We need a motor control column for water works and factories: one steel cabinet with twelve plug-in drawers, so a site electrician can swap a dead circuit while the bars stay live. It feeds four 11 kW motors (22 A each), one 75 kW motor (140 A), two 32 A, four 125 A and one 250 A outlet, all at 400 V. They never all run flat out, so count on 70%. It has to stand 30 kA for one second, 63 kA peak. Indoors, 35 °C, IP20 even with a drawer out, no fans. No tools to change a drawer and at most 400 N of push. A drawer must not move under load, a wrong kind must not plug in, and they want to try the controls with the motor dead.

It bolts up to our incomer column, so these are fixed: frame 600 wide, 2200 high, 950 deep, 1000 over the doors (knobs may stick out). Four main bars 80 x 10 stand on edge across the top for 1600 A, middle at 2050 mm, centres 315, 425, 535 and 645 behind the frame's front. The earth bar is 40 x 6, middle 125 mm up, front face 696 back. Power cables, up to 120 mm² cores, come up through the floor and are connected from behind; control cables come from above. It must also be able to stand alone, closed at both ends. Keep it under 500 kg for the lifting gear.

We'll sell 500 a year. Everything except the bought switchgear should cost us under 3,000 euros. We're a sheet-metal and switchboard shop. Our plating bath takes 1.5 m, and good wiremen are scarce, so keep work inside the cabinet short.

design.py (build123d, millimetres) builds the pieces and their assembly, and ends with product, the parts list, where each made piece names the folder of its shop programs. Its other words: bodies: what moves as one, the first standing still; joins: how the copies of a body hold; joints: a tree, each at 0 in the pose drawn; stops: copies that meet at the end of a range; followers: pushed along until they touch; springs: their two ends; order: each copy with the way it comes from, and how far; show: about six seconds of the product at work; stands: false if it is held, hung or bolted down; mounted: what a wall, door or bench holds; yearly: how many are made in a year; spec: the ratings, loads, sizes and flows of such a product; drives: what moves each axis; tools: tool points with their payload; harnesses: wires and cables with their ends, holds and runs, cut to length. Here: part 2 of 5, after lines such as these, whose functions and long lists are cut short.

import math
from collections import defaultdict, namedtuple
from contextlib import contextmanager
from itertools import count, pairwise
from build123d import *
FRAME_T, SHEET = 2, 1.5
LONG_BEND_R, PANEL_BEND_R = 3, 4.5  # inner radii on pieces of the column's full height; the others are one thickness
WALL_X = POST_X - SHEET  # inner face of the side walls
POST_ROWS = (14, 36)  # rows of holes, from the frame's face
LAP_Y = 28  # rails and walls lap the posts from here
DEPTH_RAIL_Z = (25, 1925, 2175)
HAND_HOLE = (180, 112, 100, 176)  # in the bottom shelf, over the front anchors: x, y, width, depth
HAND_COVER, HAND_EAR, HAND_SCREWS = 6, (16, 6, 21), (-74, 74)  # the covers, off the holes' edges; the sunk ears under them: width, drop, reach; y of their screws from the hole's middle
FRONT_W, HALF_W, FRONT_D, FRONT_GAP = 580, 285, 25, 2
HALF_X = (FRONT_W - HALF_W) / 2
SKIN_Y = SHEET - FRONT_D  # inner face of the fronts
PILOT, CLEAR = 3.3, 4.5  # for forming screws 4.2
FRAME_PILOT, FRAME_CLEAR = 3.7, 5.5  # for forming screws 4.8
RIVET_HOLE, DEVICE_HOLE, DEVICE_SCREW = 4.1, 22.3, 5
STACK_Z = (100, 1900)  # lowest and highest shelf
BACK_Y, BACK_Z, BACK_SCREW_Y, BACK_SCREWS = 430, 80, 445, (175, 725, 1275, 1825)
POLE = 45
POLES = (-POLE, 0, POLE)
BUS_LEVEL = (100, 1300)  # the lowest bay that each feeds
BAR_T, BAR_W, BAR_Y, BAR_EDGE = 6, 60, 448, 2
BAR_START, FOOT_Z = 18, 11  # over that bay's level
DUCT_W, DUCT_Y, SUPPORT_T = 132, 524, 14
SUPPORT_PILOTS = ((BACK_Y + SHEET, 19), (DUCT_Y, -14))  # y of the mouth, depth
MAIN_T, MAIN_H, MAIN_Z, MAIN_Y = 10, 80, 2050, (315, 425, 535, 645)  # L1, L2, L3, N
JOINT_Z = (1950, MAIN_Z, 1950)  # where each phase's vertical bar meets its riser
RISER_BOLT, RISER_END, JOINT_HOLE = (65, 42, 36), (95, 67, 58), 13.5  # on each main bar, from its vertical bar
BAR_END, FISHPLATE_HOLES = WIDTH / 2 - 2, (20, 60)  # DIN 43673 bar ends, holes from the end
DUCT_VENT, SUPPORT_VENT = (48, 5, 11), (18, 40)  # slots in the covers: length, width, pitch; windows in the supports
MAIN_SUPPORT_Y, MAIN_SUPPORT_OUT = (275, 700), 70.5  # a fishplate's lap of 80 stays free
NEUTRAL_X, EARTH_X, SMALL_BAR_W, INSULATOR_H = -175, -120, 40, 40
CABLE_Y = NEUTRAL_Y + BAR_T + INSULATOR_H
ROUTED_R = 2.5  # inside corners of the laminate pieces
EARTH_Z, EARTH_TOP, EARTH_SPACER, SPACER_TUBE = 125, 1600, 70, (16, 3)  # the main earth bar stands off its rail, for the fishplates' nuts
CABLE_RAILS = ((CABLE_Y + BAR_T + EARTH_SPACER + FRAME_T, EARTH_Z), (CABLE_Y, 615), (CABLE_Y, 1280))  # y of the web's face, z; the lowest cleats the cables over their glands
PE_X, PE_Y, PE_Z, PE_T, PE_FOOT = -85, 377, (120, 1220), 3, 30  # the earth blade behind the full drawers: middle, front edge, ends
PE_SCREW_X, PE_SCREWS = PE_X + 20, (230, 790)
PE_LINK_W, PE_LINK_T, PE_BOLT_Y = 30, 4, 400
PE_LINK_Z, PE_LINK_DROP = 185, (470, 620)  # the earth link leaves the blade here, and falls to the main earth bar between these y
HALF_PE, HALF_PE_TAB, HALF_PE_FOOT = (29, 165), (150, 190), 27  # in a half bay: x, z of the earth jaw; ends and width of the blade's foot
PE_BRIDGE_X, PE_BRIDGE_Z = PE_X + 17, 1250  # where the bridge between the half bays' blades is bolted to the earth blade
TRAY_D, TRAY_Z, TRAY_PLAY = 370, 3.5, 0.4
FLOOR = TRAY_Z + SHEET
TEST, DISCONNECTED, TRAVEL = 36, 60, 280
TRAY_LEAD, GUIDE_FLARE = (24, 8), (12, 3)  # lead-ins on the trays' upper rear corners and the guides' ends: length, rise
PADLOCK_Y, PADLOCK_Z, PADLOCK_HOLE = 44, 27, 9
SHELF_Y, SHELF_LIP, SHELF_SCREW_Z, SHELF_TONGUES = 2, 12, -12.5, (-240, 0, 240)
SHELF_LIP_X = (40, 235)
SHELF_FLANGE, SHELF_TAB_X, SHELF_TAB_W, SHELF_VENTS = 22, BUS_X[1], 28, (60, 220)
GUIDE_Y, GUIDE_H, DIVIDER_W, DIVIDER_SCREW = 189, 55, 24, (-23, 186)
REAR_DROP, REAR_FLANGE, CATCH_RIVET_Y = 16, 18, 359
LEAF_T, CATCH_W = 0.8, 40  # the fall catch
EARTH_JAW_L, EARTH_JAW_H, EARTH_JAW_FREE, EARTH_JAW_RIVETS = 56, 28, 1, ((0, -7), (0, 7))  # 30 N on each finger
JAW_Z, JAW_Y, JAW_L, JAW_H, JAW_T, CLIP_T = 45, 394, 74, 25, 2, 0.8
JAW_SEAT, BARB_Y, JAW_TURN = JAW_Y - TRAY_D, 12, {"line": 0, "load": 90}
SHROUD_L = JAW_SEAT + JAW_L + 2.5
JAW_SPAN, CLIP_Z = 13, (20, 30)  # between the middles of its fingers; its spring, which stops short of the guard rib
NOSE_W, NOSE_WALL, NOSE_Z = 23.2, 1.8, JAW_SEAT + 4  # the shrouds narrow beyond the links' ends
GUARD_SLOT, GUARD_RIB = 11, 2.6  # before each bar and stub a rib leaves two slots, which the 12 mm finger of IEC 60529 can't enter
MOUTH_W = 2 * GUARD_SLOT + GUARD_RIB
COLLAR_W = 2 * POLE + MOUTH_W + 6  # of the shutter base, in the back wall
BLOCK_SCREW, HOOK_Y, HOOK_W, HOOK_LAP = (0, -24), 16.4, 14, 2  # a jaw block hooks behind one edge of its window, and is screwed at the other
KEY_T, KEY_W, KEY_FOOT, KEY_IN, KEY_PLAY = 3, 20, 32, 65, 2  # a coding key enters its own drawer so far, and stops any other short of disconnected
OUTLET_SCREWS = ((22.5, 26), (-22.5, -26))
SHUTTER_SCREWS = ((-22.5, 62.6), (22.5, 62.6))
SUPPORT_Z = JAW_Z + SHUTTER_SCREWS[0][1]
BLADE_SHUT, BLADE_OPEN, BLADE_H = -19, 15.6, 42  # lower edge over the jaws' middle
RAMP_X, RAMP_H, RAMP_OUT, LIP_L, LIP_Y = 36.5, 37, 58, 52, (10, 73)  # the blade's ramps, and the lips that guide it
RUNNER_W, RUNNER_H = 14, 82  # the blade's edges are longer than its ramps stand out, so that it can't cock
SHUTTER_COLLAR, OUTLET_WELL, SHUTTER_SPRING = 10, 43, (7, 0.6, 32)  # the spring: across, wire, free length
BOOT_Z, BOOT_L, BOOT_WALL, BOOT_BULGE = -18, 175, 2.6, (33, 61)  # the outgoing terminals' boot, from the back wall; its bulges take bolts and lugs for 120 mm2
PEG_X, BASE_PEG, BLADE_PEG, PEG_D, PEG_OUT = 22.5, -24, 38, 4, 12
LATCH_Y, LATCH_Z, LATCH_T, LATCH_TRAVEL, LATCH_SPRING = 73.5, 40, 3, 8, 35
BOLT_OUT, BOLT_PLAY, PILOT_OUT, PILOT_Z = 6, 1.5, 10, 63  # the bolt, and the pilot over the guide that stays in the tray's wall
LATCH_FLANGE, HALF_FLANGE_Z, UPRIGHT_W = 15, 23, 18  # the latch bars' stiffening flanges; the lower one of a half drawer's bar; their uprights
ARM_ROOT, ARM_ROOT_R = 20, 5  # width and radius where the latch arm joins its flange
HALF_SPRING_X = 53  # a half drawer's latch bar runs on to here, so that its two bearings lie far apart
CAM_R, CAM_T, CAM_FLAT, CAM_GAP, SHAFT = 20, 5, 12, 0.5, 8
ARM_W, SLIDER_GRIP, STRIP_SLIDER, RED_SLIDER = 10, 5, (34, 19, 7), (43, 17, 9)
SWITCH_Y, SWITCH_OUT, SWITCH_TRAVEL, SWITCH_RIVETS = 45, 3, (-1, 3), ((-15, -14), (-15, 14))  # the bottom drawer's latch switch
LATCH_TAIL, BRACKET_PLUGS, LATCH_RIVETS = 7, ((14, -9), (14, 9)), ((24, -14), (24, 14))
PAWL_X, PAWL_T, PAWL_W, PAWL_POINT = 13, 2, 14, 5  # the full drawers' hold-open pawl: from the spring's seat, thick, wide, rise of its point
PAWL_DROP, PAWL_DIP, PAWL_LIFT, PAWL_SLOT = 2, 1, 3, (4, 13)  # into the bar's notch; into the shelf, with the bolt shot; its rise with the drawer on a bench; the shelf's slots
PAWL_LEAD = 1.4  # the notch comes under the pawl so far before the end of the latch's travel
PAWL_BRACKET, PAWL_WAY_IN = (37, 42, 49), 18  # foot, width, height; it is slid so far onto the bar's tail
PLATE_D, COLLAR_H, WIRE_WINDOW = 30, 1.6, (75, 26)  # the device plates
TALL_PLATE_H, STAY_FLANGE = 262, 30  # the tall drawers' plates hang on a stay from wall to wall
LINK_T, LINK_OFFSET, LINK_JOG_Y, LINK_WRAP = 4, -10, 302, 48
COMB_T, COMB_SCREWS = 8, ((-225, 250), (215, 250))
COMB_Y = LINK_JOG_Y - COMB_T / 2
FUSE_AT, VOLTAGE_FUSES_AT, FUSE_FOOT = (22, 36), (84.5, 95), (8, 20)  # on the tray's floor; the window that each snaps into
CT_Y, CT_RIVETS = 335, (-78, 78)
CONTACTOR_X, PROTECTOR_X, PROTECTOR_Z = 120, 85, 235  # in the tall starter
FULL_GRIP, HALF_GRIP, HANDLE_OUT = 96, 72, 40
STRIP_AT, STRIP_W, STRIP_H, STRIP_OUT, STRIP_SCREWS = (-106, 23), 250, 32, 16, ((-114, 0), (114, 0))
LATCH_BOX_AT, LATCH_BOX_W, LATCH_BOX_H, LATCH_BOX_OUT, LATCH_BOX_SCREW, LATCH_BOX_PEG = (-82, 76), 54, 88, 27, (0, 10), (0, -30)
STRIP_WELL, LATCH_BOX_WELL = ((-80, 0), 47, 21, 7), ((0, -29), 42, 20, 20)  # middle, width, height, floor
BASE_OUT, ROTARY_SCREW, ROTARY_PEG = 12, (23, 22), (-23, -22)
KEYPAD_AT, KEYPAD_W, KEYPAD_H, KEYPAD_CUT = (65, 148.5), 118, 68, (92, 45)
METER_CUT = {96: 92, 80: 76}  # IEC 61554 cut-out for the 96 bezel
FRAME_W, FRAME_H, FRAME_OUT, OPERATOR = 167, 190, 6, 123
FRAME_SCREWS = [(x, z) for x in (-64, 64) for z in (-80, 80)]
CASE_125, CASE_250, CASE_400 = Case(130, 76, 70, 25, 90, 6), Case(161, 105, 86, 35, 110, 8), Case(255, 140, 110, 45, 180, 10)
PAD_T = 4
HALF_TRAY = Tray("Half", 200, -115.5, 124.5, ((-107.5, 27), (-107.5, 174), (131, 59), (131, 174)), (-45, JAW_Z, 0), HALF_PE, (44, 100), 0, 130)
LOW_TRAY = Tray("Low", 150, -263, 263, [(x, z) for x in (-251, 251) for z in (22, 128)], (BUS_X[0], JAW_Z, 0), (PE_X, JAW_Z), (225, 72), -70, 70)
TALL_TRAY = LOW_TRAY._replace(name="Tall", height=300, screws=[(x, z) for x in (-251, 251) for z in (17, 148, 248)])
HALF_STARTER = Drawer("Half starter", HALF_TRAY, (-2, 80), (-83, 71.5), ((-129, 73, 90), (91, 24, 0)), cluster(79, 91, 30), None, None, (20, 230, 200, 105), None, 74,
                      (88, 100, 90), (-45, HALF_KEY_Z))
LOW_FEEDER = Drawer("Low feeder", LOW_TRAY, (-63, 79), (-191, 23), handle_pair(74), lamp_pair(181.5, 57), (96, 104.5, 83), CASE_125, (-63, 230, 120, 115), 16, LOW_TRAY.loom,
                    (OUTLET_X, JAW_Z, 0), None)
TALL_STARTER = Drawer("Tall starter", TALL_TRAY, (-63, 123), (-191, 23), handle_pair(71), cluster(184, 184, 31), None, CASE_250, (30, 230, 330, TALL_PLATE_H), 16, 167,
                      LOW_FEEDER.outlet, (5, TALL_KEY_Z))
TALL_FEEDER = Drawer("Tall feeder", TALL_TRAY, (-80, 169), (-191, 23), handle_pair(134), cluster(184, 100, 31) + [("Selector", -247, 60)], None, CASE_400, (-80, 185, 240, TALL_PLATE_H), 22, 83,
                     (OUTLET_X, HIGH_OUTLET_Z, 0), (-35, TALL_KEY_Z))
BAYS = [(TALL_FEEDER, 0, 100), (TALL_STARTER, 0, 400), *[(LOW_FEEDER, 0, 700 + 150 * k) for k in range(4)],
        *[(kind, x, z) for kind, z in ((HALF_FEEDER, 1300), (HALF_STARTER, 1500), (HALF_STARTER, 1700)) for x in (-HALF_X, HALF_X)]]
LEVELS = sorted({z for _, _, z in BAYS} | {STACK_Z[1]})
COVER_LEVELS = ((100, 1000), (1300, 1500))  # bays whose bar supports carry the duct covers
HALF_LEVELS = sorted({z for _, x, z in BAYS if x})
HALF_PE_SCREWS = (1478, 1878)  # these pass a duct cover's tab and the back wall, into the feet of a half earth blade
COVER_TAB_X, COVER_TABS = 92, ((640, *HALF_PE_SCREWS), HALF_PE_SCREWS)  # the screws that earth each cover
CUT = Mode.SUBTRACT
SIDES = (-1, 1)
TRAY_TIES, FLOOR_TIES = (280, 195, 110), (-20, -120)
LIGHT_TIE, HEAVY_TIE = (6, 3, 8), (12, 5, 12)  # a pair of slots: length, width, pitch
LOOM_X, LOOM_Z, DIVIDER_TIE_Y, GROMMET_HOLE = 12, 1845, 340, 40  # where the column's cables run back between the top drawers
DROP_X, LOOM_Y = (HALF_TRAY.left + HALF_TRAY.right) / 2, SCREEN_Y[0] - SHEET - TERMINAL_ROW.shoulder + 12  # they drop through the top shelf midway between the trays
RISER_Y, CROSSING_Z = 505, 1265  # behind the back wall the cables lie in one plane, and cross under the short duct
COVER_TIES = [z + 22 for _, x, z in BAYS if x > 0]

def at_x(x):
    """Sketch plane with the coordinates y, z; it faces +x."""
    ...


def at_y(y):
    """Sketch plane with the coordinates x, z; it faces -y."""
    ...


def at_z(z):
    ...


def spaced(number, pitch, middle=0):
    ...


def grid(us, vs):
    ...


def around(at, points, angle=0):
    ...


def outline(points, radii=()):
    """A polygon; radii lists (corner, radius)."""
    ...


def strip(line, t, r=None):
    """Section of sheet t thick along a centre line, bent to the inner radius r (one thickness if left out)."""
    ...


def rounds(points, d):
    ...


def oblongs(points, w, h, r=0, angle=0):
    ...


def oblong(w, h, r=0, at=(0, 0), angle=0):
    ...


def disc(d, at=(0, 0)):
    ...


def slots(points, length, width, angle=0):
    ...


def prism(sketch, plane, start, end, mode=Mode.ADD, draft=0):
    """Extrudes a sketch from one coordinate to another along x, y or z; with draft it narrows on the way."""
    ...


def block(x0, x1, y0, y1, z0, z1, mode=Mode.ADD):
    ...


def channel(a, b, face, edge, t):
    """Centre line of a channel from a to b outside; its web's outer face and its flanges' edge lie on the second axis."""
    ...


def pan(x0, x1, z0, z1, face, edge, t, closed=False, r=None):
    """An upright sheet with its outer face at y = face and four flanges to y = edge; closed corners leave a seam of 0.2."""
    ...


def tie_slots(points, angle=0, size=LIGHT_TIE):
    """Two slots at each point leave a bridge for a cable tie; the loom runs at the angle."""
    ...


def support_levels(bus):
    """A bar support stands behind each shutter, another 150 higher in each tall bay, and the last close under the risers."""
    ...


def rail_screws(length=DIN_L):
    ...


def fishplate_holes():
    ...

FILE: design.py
def make_riser(phase):
    """From the side of a vertical bar (middle at x = 0) to the back of a main bar. The outer phases pass under the main bars; L1 turns inward before it rises, clear of the fishplates."""
    face, half, z, end = MAIN_Y[phase] + MAIN_T / 2, BAR_W / 2, JOINT_Z[phase], RISER_END[phase]
    near, bend = face + 3 * BAR_T, MAIN_Z if phase else z
    with BuildPart() as riser:
        prism(strip([(end, face + BAR_T / 2), (BAR_T, face + BAR_T / 2), (BAR_T, max(near, BAR_Y) + BAR_W)], BAR_T, 8), at_z, bend - half, bend + half)
        if phase == 0:
            block(end - BAR_W, end, face, face + BAR_T, z, MAIN_Z + half)
        elif phase == 2:
            block(BAR_T / 2, 1.5 * BAR_T, near, near + BAR_W, z, MAIN_Z)
            block(BAR_T / 2, 1.5 * BAR_T, BAR_Y, near + BAR_W, z - half, z + half)
        prism(disc(JOINT_HOLE, (BAR_Y + half, z)), at_x, 0, 2 * BAR_T, CUT)
        prism(disc(JOINT_HOLE, (RISER_BOLT[phase], MAIN_Z)), at_y, face, face + BAR_T, CUT)
    return riser.part


def small_bar(start, end, holes, ways):
    """A 40 x 6 bar along z with its fixing holes and a row of holes for cable lugs."""
    with BuildPart() as bar:
        block(-SMALL_BAR_W / 2, SMALL_BAR_W / 2, 0, BAR_T, start, end)
        prism(rounds(grid([0], (*holes, *ways)), 9), at_y, 0, BAR_T, CUT)
    return bar.part


def make_neutral_bar():
    with BuildPart() as bar:
        add(small_bar(CABLE_RAILS[1][1] - SMALL_BAR_W / 2, MAIN_Z + MAIN_H / 2, [z for _, z in CABLE_RAILS[1:]], spaced(12, 100, 1200)))
        prism(disc(JOINT_HOLE, (0, MAIN_Z)), at_y, 0, BAR_T, CUT)
    return bar.part


def make_vertical_earth_bar():
    return small_bar(EARTH_Z - SMALL_BAR_W / 2, EARTH_TOP, [z for _, z in CABLE_RAILS], spaced(14, 100, 900))


def make_main_earth_bar():
    with BuildPart() as bar:
        add(small_bar(-BAR_END, BAR_END, (NEUTRAL_X, EARTH_X, -NEUTRAL_X), spaced(4, 50, 50)))
        prism(rounds(grid([0], fishplate_holes()), JOINT_HOLE), at_y, 0, BAR_T, CUT)  # DIN 43673 bar ends 40
    return bar.part


def make_earth_blade():
    """A copper angle on the back wall. The full drawers' earth jaws grip it before any other contact is made; its foot runs on up to the earth bridge."""
    foot = BACK_Y - PE_T / 2
    with BuildPart() as blade:
        prism(strip([(PE_X, PE_Y), (PE_X, foot), (PE_X + PE_FOOT, foot)], PE_T), at_z, *PE_Z)
        block(PE_X + 1.5 * PE_T, PE_X + PE_FOOT, BACK_Y - PE_T, BACK_Y, PE_Z[1], PE_BRIDGE_Z + PE_LINK_W / 2)
        prism(rounds(grid([PE_SCREW_X], PE_SCREWS), FRAME_PILOT + 0.1), at_y, BACK_Y - PE_T, BACK_Y, CUT)
        prism(disc(9, (PE_BRIDGE_X, PE_BRIDGE_Z)), at_y, BACK_Y - PE_T, BACK_Y, CUT)
        prism(disc(9, (PE_BOLT_Y, PE_LINK_Z)), at_x, PE_X - PE_T, PE_X + PE_T, CUT)
    return blade.part


def make_half_earth_blade():
    """It rises through three half bays, between shutter and control socket, and stands on a foot behind each earth jaw; x is that of the bays."""
    x, foot = HALF_PE[0], BACK_Y - PE_T / 2
    with BuildPart() as blade:
        block(x - PE_T / 2, x + PE_T / 2, PE_Y, BACK_Y - 3 * PE_T, PE_BRIDGE_Z - PE_LINK_W / 2, HALF_LEVELS[-1] + HALF_PE_TAB[1])
        for z in HALF_LEVELS:
            prism(strip([(x, PE_Y), (x, foot), (x + HALF_PE_FOOT, foot)], PE_T), at_z, z + HALF_PE_TAB[0], z + HALF_PE_TAB[1])
        prism(rounds(grid([HALF_TRAY.inlet[0] + COVER_TAB_X], HALF_PE_SCREWS), FRAME_PILOT + 0.1), at_y, BACK_Y - PE_T, BACK_Y, CUT)
        prism(disc(9, (PE_BOLT_Y, PE_BRIDGE_Z)), at_x, x - PE_T, x + PE_T, CUT)
    return blade.part


def make_earth_bridge():
    """A copper channel from one half earth blade to the other, with its back on the earth blade's foot."""
    left, right = spaced(2, 2 * HALF_X - PE_T, HALF_PE[0])
    back = BACK_Y - PE_T
    with BuildPart() as bridge:
        prism(strip(channel(left, right, back, PE_BOLT_Y - 18, PE_LINK_T), PE_LINK_T), at_z, *spaced(2, PE_LINK_W, PE_BRIDGE_Z))
        prism(disc(9, (PE_BOLT_Y, PE_BRIDGE_Z)), at_x, left, right, CUT)
        prism(disc(9, (PE_BRIDGE_X, PE_BRIDGE_Z)), at_y, back - PE_LINK_T, back, CUT)
    return bridge.part


def make_earth_link():
    """From the earth blade through the back wall, and down to the joint of the two earth bars."""
    x, y, t = PE_X - (PE_T + PE_LINK_T) / 2, CABLE_Y - BAR_T - PE_LINK_T / 2, PE_LINK_T / 2
    run = [(PE_BOLT_Y - 18, PE_LINK_Z), (PE_LINK_DROP[0], PE_LINK_Z), (PE_LINK_DROP[1], EARTH_Z)]
    with BuildPart() as link:
        prism(outline([(u, z - side * PE_LINK_W / 2) for side in (1, -1) for u, z in run[::side]]), at_x, x - t, x + t)
        prism(strip([(x, PE_LINK_DROP[1]), (x, y), (EARTH_X - 18, y)], PE_LINK_T), at_z, *spaced(2, PE_LINK_W, EARTH_Z))
        prism(disc(9, (PE_BOLT_Y, PE_LINK_Z)), at_x, x - PE_LINK_T, x + PE_LINK_T, CUT)
        prism(disc(9, (EARTH_X, EARTH_Z)), at_y, y - PE_LINK_T, y + PE_LINK_T, CUT)
    return link.part


def make_earth_spacer():
    across, wall = SPACER_TUBE
    return make_washer(across - 2 * wall, across, EARTH_SPACER)


def main_support_feet():
    return grid(MAIN_SUPPORT_Y, [z - MAIN_Z for z in DEPTH_RAIL_Z[1:]])


def make_main_support():
    """Its four bosses bear on the depth rails at x = 0; the bars' middle is z = 0."""
    rise, (near, far) = DEPTH_RAIL_Z[2] - MAIN_Z, MAIN_SUPPORT_Y
    feet, inner, outer = main_support_feet(), -MAIN_SUPPORT_OUT, 10 - MAIN_SUPPORT_OUT
    upper = [(far + 15, rise + 15), (far - 15, rise + 15), (far - 15, 62), (near + 15, 62), (near + 15, rise + 15), (near - 15, rise + 15)]
    corners = upper + [(y, -z) for y, z in upper[::-1]]
    with BuildPart() as support:
        prism(outline(corners, [(p, 6) for p in corners]), at_x, inner, outer, draft=1)
        prism(rounds(feet, 26), at_x, outer, 0, draft=1)
        prism(rounds(feet, 15), at_x, inner, -4, CUT, 1)
        prism(rounds(feet, FRAME_CLEAR), at_x, -4, 0, CUT)
        prism(oblongs(grid(MAIN_Y, [0]), MAIN_T + 0.6, MAIN_H + 0.6), at_x, outer, inner, CUT, 1)
    return support.part


def pressed_carrier(slotted):
    front = BACK_Y + SHEET
    with BuildPart() as carrier:
        for side in SIDES:
            prism(oblong(DUCT_W - 0.4, DUCT_Y - front, 4, (0, (front + DUCT_Y) / 2)), at_z, 0, side * SUPPORT_T / 2, draft=0.5)
            if slotted:
                prism(oblongs(grid(POLES, [BAR_Y + BAR_W / 2]), BAR_T + 0.5, BAR_W + 0.5), at_z, side * SUPPORT_T / 2, 0, CUT, 1)
                prism(oblongs(grid(spaced(2, POLE), [BAR_Y + BAR_W / 2]), *SUPPORT_VENT, 5), at_z, side * SUPPORT_T / 2, 0, CUT, 1)  # the air rises between the bars
    return carrier.part


def bar_carrier(slotted):
    with BuildPart() as carrier:
        add(pressed_carrier(slotted))
        for y, depth in SUPPORT_PILOTS:
            prism(rounds([(x, 0) for x, _ in SHUTTER_SCREWS], PILOT), at_y, y - depth, y + depth, CUT)
    return carrier.part


def make_bar_support():
    return bar_carrier(True)


def make_bar_foot():
    """Shuts the duct and carries the bars' weight."""
    return bar_carrier(False)


def make_duct_cover(bus):
    """Air enters over each bar support and leaves under the next."""
    half, t, face = DUCT_W / 2 + SHEET, SHEET / 2, BACK_Y + SHEET
    length, width, pitch = DUCT_VENT
    vents = [z + side * (SUPPORT_T + length / 2) for z in support_levels(bus)[:-1] for side in SIDES]
    with BuildPart() as cover:
        prism(strip(channel(-half, half, DUCT_Y + SHEET, BACK_Y + 3, SHEET), SHEET, LONG_BEND_R), at_z, BUS_LEVEL[bus] + FOOT_Z - SUPPORT_T / 2, STACK_Z[1] - 0.5)
        for z in COVER_TABS[bus]:
            block(0, half, face, face + 7, z - 14, z + 14, CUT)
            prism(strip([(half - t, face + 10), (half - t, face + t), (COVER_TAB_X + 9, face + t)], SHEET, LONG_BEND_R), at_z, z - 12, z + 12)
            prism(disc(FRAME_CLEAR, (COVER_TAB_X, z)), at_y, face, face + SHEET, CUT)
        prism(slots(grid(spaced(10, pitch), vents), length, width, 90), at_y, DUCT_Y, DUCT_Y + SHEET, CUT)
        prism(rounds(cover_screws(bus), CLEAR), at_y, DUCT_Y, DUCT_Y + SHEET, CUT)
        prism(tie_slots(grid([RISER_Y], COVER_TIES), 90), at_x, 0, half, CUT)
        if bus:
            prism(tie_slots(grid([RISER_Y], COVER_TIES), 90, HEAVY_TIE), at_x, -half, 0, CUT)
    return cover.part


def cover_screws(bus):
    return [(SHUTTER_SCREWS[k % 2][0], z + SUPPORT_Z) for k, z in enumerate(COVER_LEVELS[bus])]


# ---- Bays

def folded_shelf():
    """Its front lips stop the fall catches of the drawers beneath; three tongues rest in the back wall, and a tab is screwed to it."""
    flat, t, tab = WALL_X - 2 * SHEET, SHEET / 2, SHELF_TAB_W / 2
    with BuildPart() as shelf:
        prism(strip(channel(-WALL_X, WALL_X, SHEET, -SHELF_FLANGE, SHEET), SHEET), at_y, LAP_Y, BACK_Y)
        block(-flat, flat, SHELF_Y + 2 * SHEET, LAP_Y, 0, SHEET)
        for side in SIDES:
            prism(strip([(SHELF_Y + t, -SHELF_LIP), (SHELF_Y + t, t), (LAP_Y, t)], SHEET), at_x, side * SHELF_LIP_X[0], side * SHELF_LIP_X[1])
        prism(oblongs(grid(SHELF_TONGUES, [BACK_Y]), 30, 5), at_z, 0, SHEET)
        prism(oblong(SHELF_TAB_W + 4, 12, at=(SHELF_TAB_X, BACK_Y)), at_z, 0, SHEET, CUT)
        prism(strip([(BACK_Y - 10, t), (BACK_Y - t, t), (BACK_Y - t, -SHELF_FLANGE)], SHEET), at_x, SHELF_TAB_X - tab, SHELF_TAB_X + tab)
        prism(disc(FRAME_PILOT, (SHELF_TAB_X, SHELF_SCREW_Z)), at_y, BACK_Y - SHEET, BACK_Y, CUT)
        prism(disc(FRAME_CLEAR, (POST_ROWS[1], SHELF_SCREW_Z)), at_x, -WALL_X, WALL_X, CUT)
    return shelf.part


def shelf_vents(*rows):
    prism(slots(grid(spaced(8, 22, -HALF_X) + spaced(8, 22, HALF_X), rows), 60, 5, 90), at_z, 0, SHEET, CUT)


def pawl_slots():
    """A full drawer's pawl can fall only at connected, test and disconnected."""
    x = spring_seat(LOW_FEEDER) + LATCH_SPRING + PAWL_X
    prism(oblongs([(x, LATCH_Y - out) for out in (0, TEST, DISCONNECTED)], *PAWL_SLOT), at_z, 0, SHEET, CUT)


def make_shelf():
    with BuildPart() as shelf:
        add(folded_shelf())
        shelf_vents(*SHELF_VENTS)
        pawl_slots()
        for x in (PE_X, *spaced(2, 2 * HALF_X, HALF_PE[0])):  # round the earth blades
            block(x - 3.5, x + 3.5, PE_Y - 2, BACK_Y, 0, SHEET, CUT)
        block(PE_X, PE_X + PE_FOOT + 2, BACK_Y - PE_T - 3, BACK_Y, 0, SHEET, CUT)
    return shelf.part


def make_bottom_shelf():
    """With the bottom drawer out, its hand holes open on the front anchors and the end covers' lower screws. Each has two sunk ears for its cover."""
    x, y, w, d = HAND_HOLE
    (ear, drop, reach), t = HAND_EAR, SHEET / 2
    with BuildPart() as shelf:
        add(folded_shelf())
        shelf_vents(260)
        pawl_slots()
        prism(oblongs(grid((-x, x), [y]), w, d, 8), at_z, 0, SHEET, CUT)
        for u, side in grid((-x, x), SIDES):
            edge = y + side * d / 2
            prism(strip([(edge + side * 2, t), (edge - side * 3, t), (edge - side * 3, t - drop), (edge - side * reach, t - drop)], SHEET), at_x, u - ear / 2, u + ear / 2)
        prism(rounds(grid((-x, x), [y + v for v in HAND_SCREWS]), PILOT), at_z, SHEET - drop, -drop, CUT)
    return shelf.part


def make_hand_cover():
    """It keeps a test ball out of the foot space, and comes off for the anchors. Its screws' heads stay below the shelf's face, clear of the tray."""
    _, _, w, d = HAND_HOLE
    with BuildPart() as cover:
        prism(oblong(w - 2 * HAND_COVER, d - 2 * HAND_COVER, 2), at_z, 0, SHEET)
        prism(slots(grid(spaced(8, 10), spaced(2, 62)), 54, 6, 90), at_z, 0, SHEET, CUT)
        prism(rounds(grid([0], HAND_SCREWS), CLEAR), at_z, 0, SHEET, CUT)
    return cover.part


def make_top_shelf():
    with BuildPart() as shelf:
        add(folded_shelf())
        shelf_vents(*SHELF_VENTS)
        prism(disc(GROMMET_HOLE, (DROP_X, LOOM_Y)), at_z, 0, SHEET, CUT)
    return shelf.part


def make_guide():
    """The tray slides in its corner. The bolt drops into a window at connected, test and disconnected; both ends have them, and are flared."""
    t, end, (length, rise) = FRAME_T / 2, TRAY_D / 2 + 2, GUIDE_FLARE
    windows = [side * (GUIDE_Y - LATCH_Y + out) for side in SIDES for out in (0, TEST, DISCONNECTED)]
    with BuildPart() as guide:
        prism(strip([(-20, t), (t, t), (t, GUIDE_H)], FRAME_T), at_y, -TRAY_D / 2, TRAY_D / 2)
        prism(strip([(t + rise, -end - length), (t, -end), (t, end), (t + rise, end + length)], FRAME_T), at_z, 4 * FRAME_T, GUIDE_H)
        prism(oblongs(grid(windows, [LATCH_Z - SHEET]), LATCH_T + 2 * BOLT_PLAY, 15), at_x, 0, FRAME_T, CUT)
    return guide.part


def make_divider():
    """A bracket for the middle of its shelf: welded along its foot, and screwed to the back wall at its top."""
    top, t, half, (x, z) = HALF_TRAY.height - SHEET - 0.3, SHEET / 2, DIVIDER_W / 2, DIVIDER_SCREW
    with BuildPart() as divider:
        prism(strip([(half, t), (t - half, t), (t - half, top)], SHEET), at_y, 2 * SHEET, BACK_Y - 3 * SHEET)
        prism(strip([(t - half, BACK_Y - 10), (t - half, BACK_Y - t), (x - 9, BACK_Y - t)], SHEET), at_z, 2 * z - top, top)
        prism(disc(FRAME_PILOT, DIVIDER_SCREW), at_y, BACK_Y - SHEET, BACK_Y, CUT)
        prism(oblong(GROMMET_HOLE + 16, 12, 3, (LOOM_Y, top)), at_x, -half, 0, CUT)  # clear of the top shelf's grommet
        prism(strip([(half, t), (t - half, t), (t - half, 20)], SHEET), at_z, 2 * SHEET, top)
        prism(tie_slots([(DIVIDER_TIE_Y, LOOM_Z - LEVELS[-2] - SHEET)], 0, HEAVY_TIE), at_x, -half, 0, CUT)
    return divider.part


def make_coding_key():
    """A finger that is welded on the back wall, at a place of its own for each kind of drawer."""
    tip, foot = TRAY_D - KEY_IN, BACK_Y - KEY_T / 2
    with BuildPart() as key:
        prism(strip([(0, tip), (0, foot), (KEY_FOOT, foot)], KEY_T), at_z, -KEY_W / 2, KEY_W / 2)
        fillet(key.edges().filter_by(Axis.X).group_by(Axis.Y)[0], 4)
    return key.part


def guard_slots(length, turn):
    """Two slots a phase, one for each half of a jaw's shroud."""
    return oblongs([p for x in POLES for p in around((x, 0), grid(spaced(2, GUARD_SLOT + GUARD_RIB), [0]), turn)], GUARD_SLOT, length, 1, turn)


def lip_windows(mode):
    """The steel that forms the undersides of the shutter base's lips."""
    prism(oblongs(grid((-66.9, 66.9), LIP_Y), 3.6, LIP_L + 0.4), at_z, 0, 7.6, mode, 0.5)


def make_shutter_base():
    """It lies on the back wall with +z toward the drawer, and keeps a finger from the bars whether the blade is open or shut."""
    with BuildPart() as base:
        prism(oblong(144, 131, 2, (0, 37.5)), at_z, 0, 4, draft=1)
        prism(oblong(COLLAR_W, 40.5, 2), at_z, 0, -SHUTTER_COLLAR, draft=1)
        prism(guard_slots(34.5, JAW_TURN["line"]), at_z, 4, -SHUTTER_COLLAR, CUT, 0.5)
        prism(oblongs(grid(spaced(2, POLE), [0]), POLE - MOUTH_W - 5.5, 34.5, 1), at_z, -SHUTTER_COLLAR, 0, CUT, 1)  # cored between the phases
        prism(oblongs(grid((-69.9, 69.9), [39.5]), 3, 123), at_z, 4, 10, draft=1)  # rails
        prism(oblongs(grid((-67.5, 67.5), LIP_Y), 4, LIP_L), at_z, 7.6, 10)  # lips over the blade
        lip_windows(CUT)
        prism(oblongs(grid((-35, 35), [BLADE_SHUT - 1.5]), 50, 3), at_z, 4, 7)  # ledges for the shut blade, clear of its gate
        prism(disc(PEG_D, (PEG_X, BASE_PEG)), at_z, 4, PEG_OUT + 5, draft=0.5)
        prism(rounds(SHUTTER_SCREWS, CLEAR), at_z, 0, 4, CUT)
    return base.part


def make_shutter_blade():
    """Its lower edge lies on y = 0. The entering shrouds run under its two ramps and lift it."""
    with BuildPart() as blade:
        block(-68, 68, 0, RUNNER_H, 4.3, 7.3)
        prism(oblong(2 * (68 - RUNNER_W), 2 * (RUNNER_H - BLADE_H), 4, (0, RUNNER_H)), at_z, 4.3, 7.3, CUT)
        prism(oblongs(grid((-RAMP_X, RAMP_X), [BLADE_H / 2]), 3.4, BLADE_H), at_z, 7.3, RAMP_OUT, draft=0.5)
        prism(outline([(0, 7.3), (RAMP_H, RAMP_OUT), (0, RAMP_OUT)]), at_x, -40, 40, CUT)
        prism(disc(PEG_D, (PEG_X, BLADE_PEG)), at_z, 7.3, PEG_OUT + 5, draft=0.5)
    return blade.part


def coil(outer, wire, length):
    with BuildPart() as spring:
        prism(disc(outer), at_z, 0, length)
        prism(disc(outer - 2 * wire), at_z, 0, length, CUT)
    return spring.part


def make_shutter_spring():
    """Hooked over the two pegs."""
    return coil(*SHUTTER_SPRING[:2], BLADE_OPEN + BLADE_PEG - BASE_PEG - PEG_D)


def make_stub():
    """Outgoing contact, with z = 0 on the back wall; its cable end is a DIN 43673 bar end 25. The three lie flat side by side, so that a socket reaches each bolt."""
    tip, end = BACK_Y - BAR_Y, -125
    with BuildPart() as stub:
        block(-JAW_H / 2, JAW_H / 2, -BAR_T / 2, BAR_T / 2, end, tip)
        prism(rounds([(0, end + 12.5), (0, end + 42.5)], 11), at_y, -BAR_T, BAR_T, CUT)
        prism(disc(4, (0, -OUTLET_WELL - 8)), at_y, -BAR_T, BAR_T, CUT)  # keys it in the moulding
    return stub.part


def outlet_body():
    """Each stub lies in a web that runs on to the face as its finger guard."""
    poles = grid(POLES, [0])
    with BuildPart() as outlet:
        prism(oblong(138, 61, 3), at_z, 0, 3, draft=1)
        prism(oblongs(poles, 41, 41, 3), at_z, 0, -OUTLET_WELL - 3, draft=1)
        prism(guard_slots(35, JAW_TURN["load"]), at_z, 3, -OUTLET_WELL, CUT, 0.5)
        prism(oblongs(grid([x for pole in POLES for x in spaced(3, 11.6, pole)], spaced(2, MOUTH_W + 13)), 9.6, 8, 1), at_z, -OUTLET_WELL - 3, 0, CUT, 0.5)  # cored between the ribs that carry the boot
        prism(oblongs(poles, 32, 13, 2), at_z, -OUTLET_WELL - 3, -OUTLET_WELL - 16, draft=1)
        prism(rounds(OUTLET_SCREWS, CLEAR), at_z, 0, 3, CUT)
    return outlet.part


def make_outgoing_block():
    stub = make_stub()
    with BuildPart() as outlet:
        add(outlet_body())
        with Locations(*grid(POLES, [0])):
            add(stub, mode=CUT)
    return outlet.part


def boot_pockets(inset, end, mode=Mode.ADD):
    """The boot's three pockets, each a square with a bulge across it, so far inside its skin."""
    prism(oblongs(grid(POLES, [0]), POLE - 2 * inset, POLE - 2 * inset, 3.5), at_z, BOOT_Z, end, mode, 0.6)
    prism(oblongs(grid(POLES, [0]), *(size - 2 * inset for size in BOOT_BULGE), 3.5), at_z, BOOT_Z, end, mode, 0.6)


def make_terminal_boot():
    """It is stretched over the outgoing block's three towers and shuts in the lugs; the fitter opens its ends to the size of the cables."""
    poles, end = grid(POLES, [0]), BOOT_Z - BOOT_L
    with BuildPart() as boot:
        prism(oblong(3 * POLE, POLE, 5), at_z, BOOT_Z, end, draft=0.6)
        prism(oblongs(poles, *BOOT_BULGE, 6), at_z, BOOT_Z, end, draft=0.6)
        boot_pockets(BOOT_WALL, end + 2, CUT)
        prism(rounds(poles, 6), at_z, end + 2, end, CUT)
    return boot.part


# ---- Drawers: sheet metal, in the coordinates of the bay

def plate_rivets(kind):
    x, y, w, _ = kind.plate
    return grid(spaced(2, w - 40, x), [y + 17]) if kind.case else []


def latch_seat(kind):
    """x of the latch bar's edge that faces the cam; the bottom drawer takes the low drawers' bar."""
    return (LOW_FEEDER if kind is TALL_FEEDER else kind).axis[0] - CAM_R - CAM_GAP


def spring_seat(kind):
    """x of the latch bar's shoulder for its spring."""
    return HALF_SPRING_X if kind.tray is HALF_TRAY else latch_seat(kind)


def latch_rivets(kind):
    return around((spring_seat(kind) + LATCH_SPRING, LATCH_Y), LATCH_RIVETS) if kind.case else []


def ct_rivets(kind):
    return grid([kind.outlet[0] + x for x in CT_RIVETS], [CT_Y]) if kind in (LOW_FEEDER, TALL_STARTER) else []


def switch_seat(kind):
    return (kind.slider[0] - ARM_W / 2 - SWITCH_OUT, SWITCH_Y)


def switch_rivets(kind):
    return around(switch_seat(kind), SWITCH_RIVETS) if kind is TALL_FEEDER else []


def make_tray(tray):
    t, top, half = SHEET / 2, tray.height - 1, tray is HALF_TRAY
    left, right = tray.left + t, tray.right - t
    kinds = [kind for kind, _, _ in BAYS if kind.tray is tray]
    rivets = {p for kind in kinds for p in plate_rivets(kind) + latch_rivets(kind) + ct_rivets(kind) + switch_rivets(kind)}
    with BuildPart() as body:
        prism(strip(channel(tray.left, tray.right, TRAY_Z, top, SHEET), SHEET), at_y, 1, TRAY_D)
        for z0, z1 in ((9, 40), (80, top - 8)) if tray is TALL_TRAY else ((9, top - 8),):  # flanges for the front
            prism(strip([(left, 2), (left, SKIN_Y + t), (left + 18, SKIN_Y + t)], SHEET), at_z, z0, z1)
        prism(strip([(right, 2), (right, SKIN_Y + t), (right + (15 if half else -18), SKIN_Y + t)], SHEET), at_z, 45 if half else 9, top - 8)
        prism(rounds(tray.screws, PILOT), at_y, SKIN_Y, SKIN_Y + SHEET, CUT)
        prism(outline([(TRAY_D - TRAY_LEAD[0], top), (TRAY_D, top - TRAY_LEAD[1]), (TRAY_D, top)]), at_x, tray.left, tray.right, CUT)
        prism(oblong(LATCH_T + 1.2, 13.4, at=(LATCH_Y, LATCH_Z)), at_x, tray.left, tray.left + SHEET, CUT)
        prism(oblong(LATCH_T + 0.4, 8.4, at=(LATCH_Y, PILOT_Z)), at_x, tray.left, tray.left + SHEET, CUT)
        # When the drawer is disconnected, a padlock goes in at the hole and out at the window, and stops it on the guide's end.
        prism(disc(PADLOCK_HOLE, (PADLOCK_Y, PADLOCK_Z)), at_x, tray.left, tray.left + SHEET, CUT)
        prism(oblong(24, 22, 3, (PADLOCK_Y - 23, PADLOCK_Z)), at_x, tray.left, tray.left + SHEET, CUT)
        prism(oblongs(grid((TEST, DISCONNECTED), [120]), 2, 14), at_x, tray.left, tray.right, CUT)  # position marks, read against the frame's face
        prism(slots(grid(spaced(12, 20, 220), range(100, tray.height - 30, 60)), 40, 5, 90), at_x, tray.left, tray.right, CUT)
        prism(slots(grid(spaced(8 if half else 20, 22, (left + right) / 2), [140]), 60, 5, 90), at_z, TRAY_Z, FLOOR, CUT)
        prism(tie_slots(grid(TRAY_TIES, [tray.loom])), at_x, tray.right - SHEET, tray.right, CUT)
        if tray is TALL_TRAY:
            prism(tie_slots(grid(FLOOR_TIES, [SWITCH_Y])), at_z, TRAY_Z, FLOOR, CUT)
        prism(oblongs([FUSE_AT] + [VOLTAGE_FUSES_AT] * (tray is LOW_TRAY), *FUSE_FOOT), at_z, TRAY_Z, FLOOR, CUT)
        if not half:
            pawl = spring_seat(kinds[0]) + LATCH_SPRING + PAWL_X
            prism(oblong(PAWL_WAY_IN + PAWL_T + 2, PAWL_W + 2, 1, (pawl + PAWL_WAY_IN / 2, LATCH_Y)), at_z, TRAY_Z, FLOOR, CUT)
            prism(rounds(sorted(rivets), RIVET_HOLE), at_z, TRAY_Z, FLOOR, CUT)
    return body.part


def on_port(port, *points):
    """x, z on the rear wall of points in a jaw block's coordinates."""
    return [(port[0] + u, port[1] - v) for u, v in around((0, 0), points, port[2])]


def make_rear_wall(kind):
    """Its slot takes the coding key of its own kind of bay only."""
    tray = kind.tray
    top, inner = tray.height - REAR_DROP, TRAY_D - SHEET
    with BuildPart() as wall:
        pan(tray.left + SHEET, tray.right - SHEET, FLOOR, top, TRAY_D, TRAY_D - REAR_FLANGE, SHEET)
        for port in (tray.inlet, kind.outlet):
            prism(oblongs(on_port(port, (0, -HOOK_LAP / 2)), 123, 33 + HOOK_LAP, 1, port[2]), at_y, inner, TRAY_D, CUT)
            prism(rounds(on_port(port, BLOCK_SCREW), PILOT), at_y, inner, TRAY_D, CUT)
        prism(oblong(18.4, 84.4, at=tray.plug), at_y, inner, TRAY_D, CUT)
        prism(disc(RIVET_HOLE, (tray.leaf, CATCH_RIVET_Y)), at_z, top - SHEET, top, CUT)
        prism(rounds(around(tray.earth, EARTH_JAW_RIVETS), RIVET_HOLE), at_y, inner, TRAY_D, CUT)
        if kind.key:
            prism(oblong(KEY_T + 2 * KEY_PLAY, KEY_W + 2 * KEY_PLAY, 1, kind.key), at_y, inner, TRAY_D, CUT)
    return wall.part

def latch_housing_screws(kind):
    return around(LATCH_BOX_AT, [LATCH_BOX_SCREW]) if kind.tray is HALF_TRAY else around(STRIP_AT, STRIP_SCREWS)


def handle_screws(kind):
    pitch = HALF_GRIP if kind.tray is HALF_TRAY else FULL_GRIP
    return [p for x, z, angle in kind.handles for p in around((x, z), grid(spaced(2, pitch), [0]), angle)]


def make_front(kind):
    """It is earthed through bare lands that lie on the tray's flanges, and through the toothed washers of its screws."""
    half = (HALF_W if kind.tray is HALF_TRAY else FRONT_W) / 2
    cuts = [rounds([*kind.tray.screws, *handle_screws(kind), *latch_housing_screws(kind)], CLEAR),
            rounds([(x, z) for _, x, z in kind.pilots], DEVICE_HOLE),  # IEC 60947-5-1, 22 mm holes
            oblong(LATCH_TRAVEL + 14, 6, 1, (kind.slider[0] + LATCH_TRAVEL / 2, kind.slider[1]))]
    if kind is TALL_FEEDER:
        cuts += [oblong(OPERATOR + 9, OPERATOR + 9, 2, kind.axis), rounds(around(kind.axis, FRAME_SCREWS), PILOT)]
    else:
        cuts += [disc(16.5, kind.axis), rounds(around(kind.axis, [ROTARY_SCREW, ROTARY_PEG]), CLEAR)]
    if kind.tray is HALF_TRAY:
        cuts.append(rounds(around(LATCH_BOX_AT, [LATCH_BOX_PEG]), CLEAR))
    if kind.meter:
        cuts.append(oblong(METER_CUT[kind.meter[0]], METER_CUT[kind.meter[0]], at=kind.meter[1:]))
    if kind is HALF_STARTER:
        cuts.append(oblong(*KEYPAD_CUT, at=KEYPAD_AT))
    with BuildPart() as front:
        pan(-half, half, FRONT_GAP, kind.tray.height - FRONT_GAP, -FRONT_D, 0, SHEET, closed=True)
        for sketch in cuts:
            prism(sketch, at_y, -FRONT_D, SKIN_Y, CUT)
    return front.part


def case_screws(case):
    holes = grid(spaced(2, case.holes), spaced(2, case.pole))
    return holes if case is CASE_400 else holes[::3]


def device_screws(kind):
    """x, z of the screws that hold the breaker and the large contactor."""
    middles = [kind.axis, (CONTACTOR_X, kind.axis[1])] if kind is TALL_STARTER else [kind.axis]
    return [p for at in middles for p in around(at, case_screws(kind.case))]


def folded_plate(kind):
    x, y, w, h = kind.plate
    with BuildPart() as plate:
        pan(x - w / 2, x + w / 2, FLOOR, FLOOR + h, y, y + PLATE_D, FRAME_T, closed=True)
        if kind.case:
            prism(rounds(plate_rivets(kind), RIVET_HOLE), at_z, FLOOR, FLOOR + (h if kind.tray is TALL_TRAY else FRAME_T), CUT)
            prism(rounds(device_screws(kind), DEVICE_SCREW), at_y, y, y + FRAME_T, CUT)
        else:
            prism(oblong(56, 22, 5, WIRE_WINDOW), at_y, y, y + FRAME_T, CUT)
        if kind is TALL_STARTER:
            prism(rounds(around((x, PROTECTOR_Z), grid(rail_screws(), [0])), PILOT), at_y, y, y + FRAME_T, CUT)
    return plate.part


def make_device_plate(kind):
    """The moulded-case devices are screwed into plunged collars, tapped M5."""
    back = kind.plate[1] + FRAME_T
    with BuildPart() as plate:
        add(folded_plate(kind))
        if kind.case:
            prism(rounds(device_screws(kind), DEVICE_SCREW + FRAME_T), at_y, back, back + COLLAR_H)
            prism(rounds(device_screws(kind), DEVICE_SCREW), at_y, back, back + COLLAR_H, CUT)
    return plate.part


def make_plate_stay(kind):
    """Welded between a tall tray's walls. It carries the top of the device plate, and the link comb on its rear flange."""
    t, bend, top, wall = SHEET / 2, 2 * SHEET, FLOOR + TALL_PLATE_H + SHEET, kind.tray.right - SHEET
    front, low = kind.plate[1] + 5, top - STAY_FLANGE
    with BuildPart() as stay:
        prism(strip(channel(-wall, wall, top, low, SHEET), SHEET), at_y, front, COMB_Y - bend)
        prism(strip([(front, top - t), (COMB_Y - t, top - t), (COMB_Y - t, low)], SHEET), at_x, bend - wall, wall - bend)
        prism(rounds(plate_rivets(kind), RIVET_HOLE), at_z, top - SHEET, top, CUT)
        prism(rounds(COMB_SCREWS, CLEAR), at_y, COMB_Y - SHEET, COMB_Y, CUT)
    return stay.part


def make_earth_jaw():
    """A drawer's earth contact. Its base lies on the rear wall at z = 0; it makes first, and stays on the blade in the test position."""
    land = (PE_T + JAW_T) / 2
    finger = [(10, JAW_T / 2), (10, 24), (land, EARTH_JAW_L - 13), (land, EARTH_JAW_L - 7), (land + 3, EARTH_JAW_L - 0.5)]
    with BuildPart() as jaw:
        prism(strip([(-x, z) for x, z in finger[::-1]] + finger, JAW_T), at_y, -EARTH_JAW_H / 2, EARTH_JAW_H / 2)
        prism(rounds(EARTH_JAW_RIVETS, RIVET_HOLE), at_z, 0, JAW_T, CUT)
    return jaw.part


def make_fall_catch():
    """Riveted on the rear wall at the origin. Its step meets the lip of the shelf above; a finger on its tail frees the drawer."""
    t = LEAF_T / 2
    step = SHELF_Y + SHEET + TRAVEL - CATCH_RIVET_Y + t
    with BuildPart() as leaf:
        prism(strip([(7, t), (-9, t), (step, 12), (step, t), (step - 30, t)], LEAF_T, 4 * LEAF_T), at_x, -CATCH_W / 2, CATCH_W / 2)
        prism(disc(RIVET_HOLE), at_z, 0, LEAF_T, CUT)
    return leaf.part


# ---- Drawers: contacts

def jaw_pockets(turn, mode):
    """A wide room for the link's end, and a narrow one for the jaw."""
    poles, step = grid(POLES, [0]), NOSE_Z - 2
    prism(oblongs(poles, 27.8, 27.8), at_z, -12, step, mode, 0.5)
    prism(oblongs(poles, NOSE_W - 2 * NOSE_WALL, 26.8, angle=turn), at_z, step, SHROUD_L - 2, mode, 0.5)


def hook_windows():
    """The steel that passes the flange, and forms the faces of a jaw block's hooks."""
    prism(oblongs(grid(POLES[::2], [HOOK_Y + HOOK_LAP / 2 + 0.2]), HOOK_W + 0.8, HOOK_LAP + 0.4), at_z, 3, -SHEET - 0.1, CUT, 0.5)


def make_jaw_block(turn):
    """Its flange lies on the rear wall and its shrouds point to +z. Each jaw floats between two barbs and its shroud's end; on the load side they are turned to lie flat."""
    poles, seat, tip = grid(POLES, [0]), JAW_SEAT, SHROUD_L
    mouth = [(2.2, seat), (2.5, 5), (5, 5), (6, tip)]  # the bar's way in, which runs on beside the barb's tongue
    with BuildPart() as way_in:
        prism(outline(mouth + [(-u, z) for u, z in mouth[::-1]]), at_y, -20, 20)
    with BuildPart() as barbs:
        for side in SIDES:
            prism(outline([(side * 14, seat - 8), (side * 14, seat), (side * BARB_Y, seat), (side * BARB_Y, seat - 1)]), at_x, -2, 2)
    with BuildPart() as housing:
        prism(oblong(128, 58, 3), at_z, 0, 3, draft=1)
        prism(oblongs(poles, 32.4, 32.4, 2), at_z, 3, NOSE_Z, draft=0.5)
        prism(oblongs(poles, NOSE_W, 31.6, 2, turn), at_z, NOSE_Z, tip, draft=0.5)
        prism(oblongs(poles, 32.4, 32.4, 2), at_z, 0, -12, draft=0.5)
        prism(oblongs(grid(POLES[::2], [HOOK_Y - 0.5]), HOOK_W, 1), at_z, 0, -SHEET - 0.1)
        prism(oblongs(grid(POLES[::2], [HOOK_Y + (HOOK_LAP - 1) / 2]), HOOK_W, HOOK_LAP + 1), at_z, -SHEET - 0.1, -SHEET - 3, draft=1)  # hooks
        hook_windows()
        jaw_pockets(turn, CUT)
        with Locations(*(Pos(x, 0, 0) * Rot(0, 0, turn) for x in POLES)):
            add(way_in.part, mode=CUT)
            add(barbs.part)
        prism(disc(CLEAR, BLOCK_SCREW), at_z, 0, 3, CUT)
    return housing.part


def make_jaw():
    """Its base lies on z = 0; the lands of its two fingers pass the guard rib and grip a 6 mm bar."""
    root, land = JAW_SPAN / 2, (BAR_T + JAW_T) / 2
    finger = [(root, JAW_T / 2), (root, 38), (land, 56), (land, 63), (root, JAW_L - 0.5)]
    with BuildPart() as jaw:
        prism(strip([(-x, z) for x, z in finger[::-1]] + finger, JAW_T), at_y, -JAW_H / 2, JAW_H / 2)
        block(-12, 12, -JAW_H / 2, 4 - JAW_H / 2, CLIP_Z[0] - 0.2, CLIP_Z[1] + 0.2, CUT)  # seat of the spring
    return jaw.part


def make_jaw_spring():
    """In the jaw's coordinates; it straddles both fingers and squeezes them."""
    half = (JAW_SPAN + JAW_T) / 2 + CLIP_T - 0.1
    with BuildPart() as clip:
        prism(strip(channel(-half, half, -JAW_H / 2, 8, CLIP_T), CLIP_T, 4 * CLIP_T), at_z, *CLIP_Z)
    return clip.part


def pad_reach(case):
    return 0.445 * case.length


def pad_height(case):
    return 0.3 * case.depth + PAD_T


def make_link(kind, side, phase):
    """From a pad on the line (-1) or load (1) side to the jaw on its end tab. Where the jaw lies behind the device, it goes round the plate.
    Link and jaw are welded bare, by ultrasound; then they are silvered, and last the link is insulated between its laps."""
    case, w, port = kind.case, kind.link, kind.tray.inlet if side < 0 else kind.outlet
    middle = CONTACTOR_X if kind is TALL_STARTER and side > 0 else kind.axis[0]
    pad, y, z = middle + side * pad_reach(case), kind.plate[1] - pad_height(case) - LINK_T / 2, kind.axis[1] + (1 - phase) * case.pole
    leg, level = port[0] + POLES[phase] + LINK_OFFSET, port[1]
    clear, behind = middle + side * (case.length / 2 + 20), kind.plate[1] + LINK_WRAP
    turns = [(leg, y)] if side * (leg - middle) > case.length / 2 + 10 else [(clear, y), (clear, behind), (leg, behind)]
    before, after, edge = LINK_JOG_Y - w / 2 - 4, LINK_JOG_Y + w / 2 + 4, math.copysign(w / 2, z - level)
    first, second = (LINK_JOG_Y + w / 2, z + edge), (LINK_JOG_Y - w / 2, level - edge)
    step = [(before, z - edge), (second[0], z - edge), second, (after, second[1]), (after, level + edge), (first[0], level + edge), first, (before, first[1])]
    jog = oblong(after - before, w, at=(LINK_JOG_Y, z)) if z == level else outline(step, [(step[k], r) for k, r in ((1, 3), (2, 5), (5, 3), (6, 5))])
    with BuildPart() as link:
        prism(strip([(pad - side * (case.screw + 0.5), y), *turns, (leg, before)], LINK_T), at_z, z - w / 2, z + w / 2)
        prism(jog, at_x, leg - LINK_T / 2, leg + LINK_T / 2)
        prism(strip([(leg, after), (leg, JAW_Y - LINK_T / 2), (leg + 21, JAW_Y - LINK_T / 2)], LINK_T), at_z, level - w / 2, level + w / 2)
        prism(disc({6: 6.6, 8: 9, 10: 11}[case.screw], (pad, z)), at_y, y - LINK_T, y + LINK_T, CUT)
    return link.part


def make_link_comb():
    """It is pushed down over the upright runs of a tall drawer's six links, and holds them apart and off the tray in a short circuit."""
    line, load = ([port[0] + pole + LINK_OFFSET for pole in POLES] for port in (TALL_TRAY.inlet, TALL_FEEDER.outlet))
    left, right, top, cheek = TALL_TRAY.left + SHEET + 0.5, COMB_SCREWS[1][0] + 15, FLOOR + TALL_PLATE_H, 40
    crown = TALL_FEEDER.axis[1] + CASE_400.pole + TALL_FEEDER.link / 2 + 2
    arch, foot = crown - 10, FLOOR + 2
    corners = [(left, foot), (line[2] + cheek, foot), (line[2] + cheek, arch), (load[0] - cheek, arch), (load[0] - cheek, foot),
               (load[2] + cheek, foot), (load[2] + cheek, arch), (right, arch), (right, top), (left, top)]
    with BuildPart() as comb:
        prism(outline(corners, [(corners[k], 10) for k in (2, 3, 6)]), at_y, COMB_Y, COMB_Y + COMB_T)
        prism(oblongs(grid(line + load, [0]), LINK_T + 2, 2 * crown, ROUTED_R), at_y, COMB_Y, COMB_Y + COMB_T, CUT)
        prism(rounds(COMB_SCREWS, PILOT + 0.2), at_y, COMB_Y, COMB_Y + COMB_T, CUT)
    return comb.part


def bridge_span():
    return CONTACTOR_X - TALL_STARTER.axis[0] - 2 * pad_reach(CASE_250)


def make_bridge_link():
    """Between the tall starter's breaker and contactor."""
    with BuildPart() as link:
        prism(oblong(bridge_span() + 17, 20), at_z, 0, LINK_T)
        prism(rounds(grid(spaced(2, bridge_span()), [0]), 9), at_z, 0, LINK_T, CUT)
    return link.part


# ---- Drawers: latch, interlock and handles

def slider_floor(kind):
    """How far the slider's back stands out from the front."""
    return (LATCH_BOX_OUT if kind.tray is HALF_TRAY else STRIP_WELL[3]) + 0.3


def make_latch_bar(kind):
    """Bolt and pilot at its left end, an arm forward to the slider, an upright that faces the cam or the trip plunger, and a tail for the spring and the pawl.
    The arm grows out of a flange along the bar, so that the slider's travel reaches the bolt. Pilot and tail are greased."""
    wall, seat, shoulder, (x, z) = kind.tray.left, latch_seat(kind), spring_seat(kind), kind.slider
    y0, y1 = LATCH_Y - LATCH_T / 2, LATCH_Y + LATCH_T / 2
    (left, right), end = spaced(2, ARM_W, x), seat - UPRIGHT_W - LATCH_T
    tip, edge = -FRONT_D - slider_floor(kind) - SLIDER_GRIP, y1 - LATCH_FLANGE
    root = (left + ARM_ROOT, edge)
    arm = [(left, tip), (right, tip), (right, SKIN_Y), root, (end, edge), (end, y0 - LATCH_T), (left, y0 - LATCH_T)]
    with BuildPart() as bar:
        block(wall + SHEET, shoulder, y0, y1, LATCH_Z - 9, LATCH_Z + 9)
        block(wall - BOLT_OUT, seat, y0, y1, LATCH_Z - 6, LATCH_Z + 6)
        block(wall + SHEET, wall + 14, y0, y1, LATCH_Z, PILOT_Z + 4)
        block(wall - PILOT_OUT, wall + 14, y0, y1, PILOT_Z - 4, PILOT_Z + 4)
        block(seat - UPRIGHT_W, seat, y0, y1, LATCH_Z, kind.axis[1] + 13)
        block(shoulder, shoulder + LATCH_SPRING + (PAWL_X + 3 if kind.case else 8), y0, y1, *spaced(2, LATCH_TAIL, LATCH_Z))
        if kind.case:
            prism(oblong(PAWL_T + 2 * PAWL_LEAD, 2 * PAWL_DROP, at=(shoulder + LATCH_SPRING + PAWL_X - LATCH_TRAVEL, LATCH_Z + LATCH_TAIL / 2)), at_y, y0, y1, CUT)
        prism(strip([(LATCH_Y, LATCH_Z), (LATCH_Y, z), (edge, z)], LATCH_T), at_x, left, end)
        prism(outline(arm, [(root, ARM_ROOT_R)]), at_z, *spaced(2, LATCH_T, z))
        if kind.tray is HALF_TRAY:  # a second flange runs on under the cam
            prism(strip([(LATCH_Y, LATCH_Z), (LATCH_Y, HALF_FLANGE_Z), (edge, HALF_FLANGE_Z)], LATCH_T), at_x, left, shoulder)
    return bar.part


def make_latch_bracket():
    """It stands on a half tray's floor; the spring bears on x = 0."""
    t, z = FRAME_T / 2, LATCH_Z - FLOOR
    with BuildPart() as bracket:
        prism(strip([(23, t), (t, t), (t, z + 12)], FRAME_T), at_y, -17, 17)
        prism(oblong(LATCH_T + 0.4, LATCH_TAIL + 0.4, at=(0, z)), at_x, 0, FRAME_T, CUT)
        prism(rounds(BRACKET_PLUGS, RIVET_HOLE), at_z, 0, FRAME_T, CUT)
    return bracket.part


def make_pawl_bracket():
    """A channel on a full tray's floor. The spring bears on x = 0, and the pawl slides in both flanges."""
    t, (foot, width, height) = FRAME_T / 2, PAWL_BRACKET
    with BuildPart() as bracket:
        prism(strip([(foot, t), (t, t), (t, height - t), (PAWL_X + 7, height - t)], FRAME_T), at_y, -width / 2, width / 2)
        prism(oblong(LATCH_T + 0.4, LATCH_TAIL + 0.4, at=(0, LATCH_Z - FLOOR)), at_x, 0, FRAME_T, CUT)
        prism(oblong(PAWL_T + 0.4, PAWL_W + 0.4, at=(PAWL_X, 0)), at_z, 0, height, CUT)
        prism(rounds(LATCH_RIVETS, RIVET_HOLE), at_z, 0, FRAME_T, CUT)
    return bracket.part
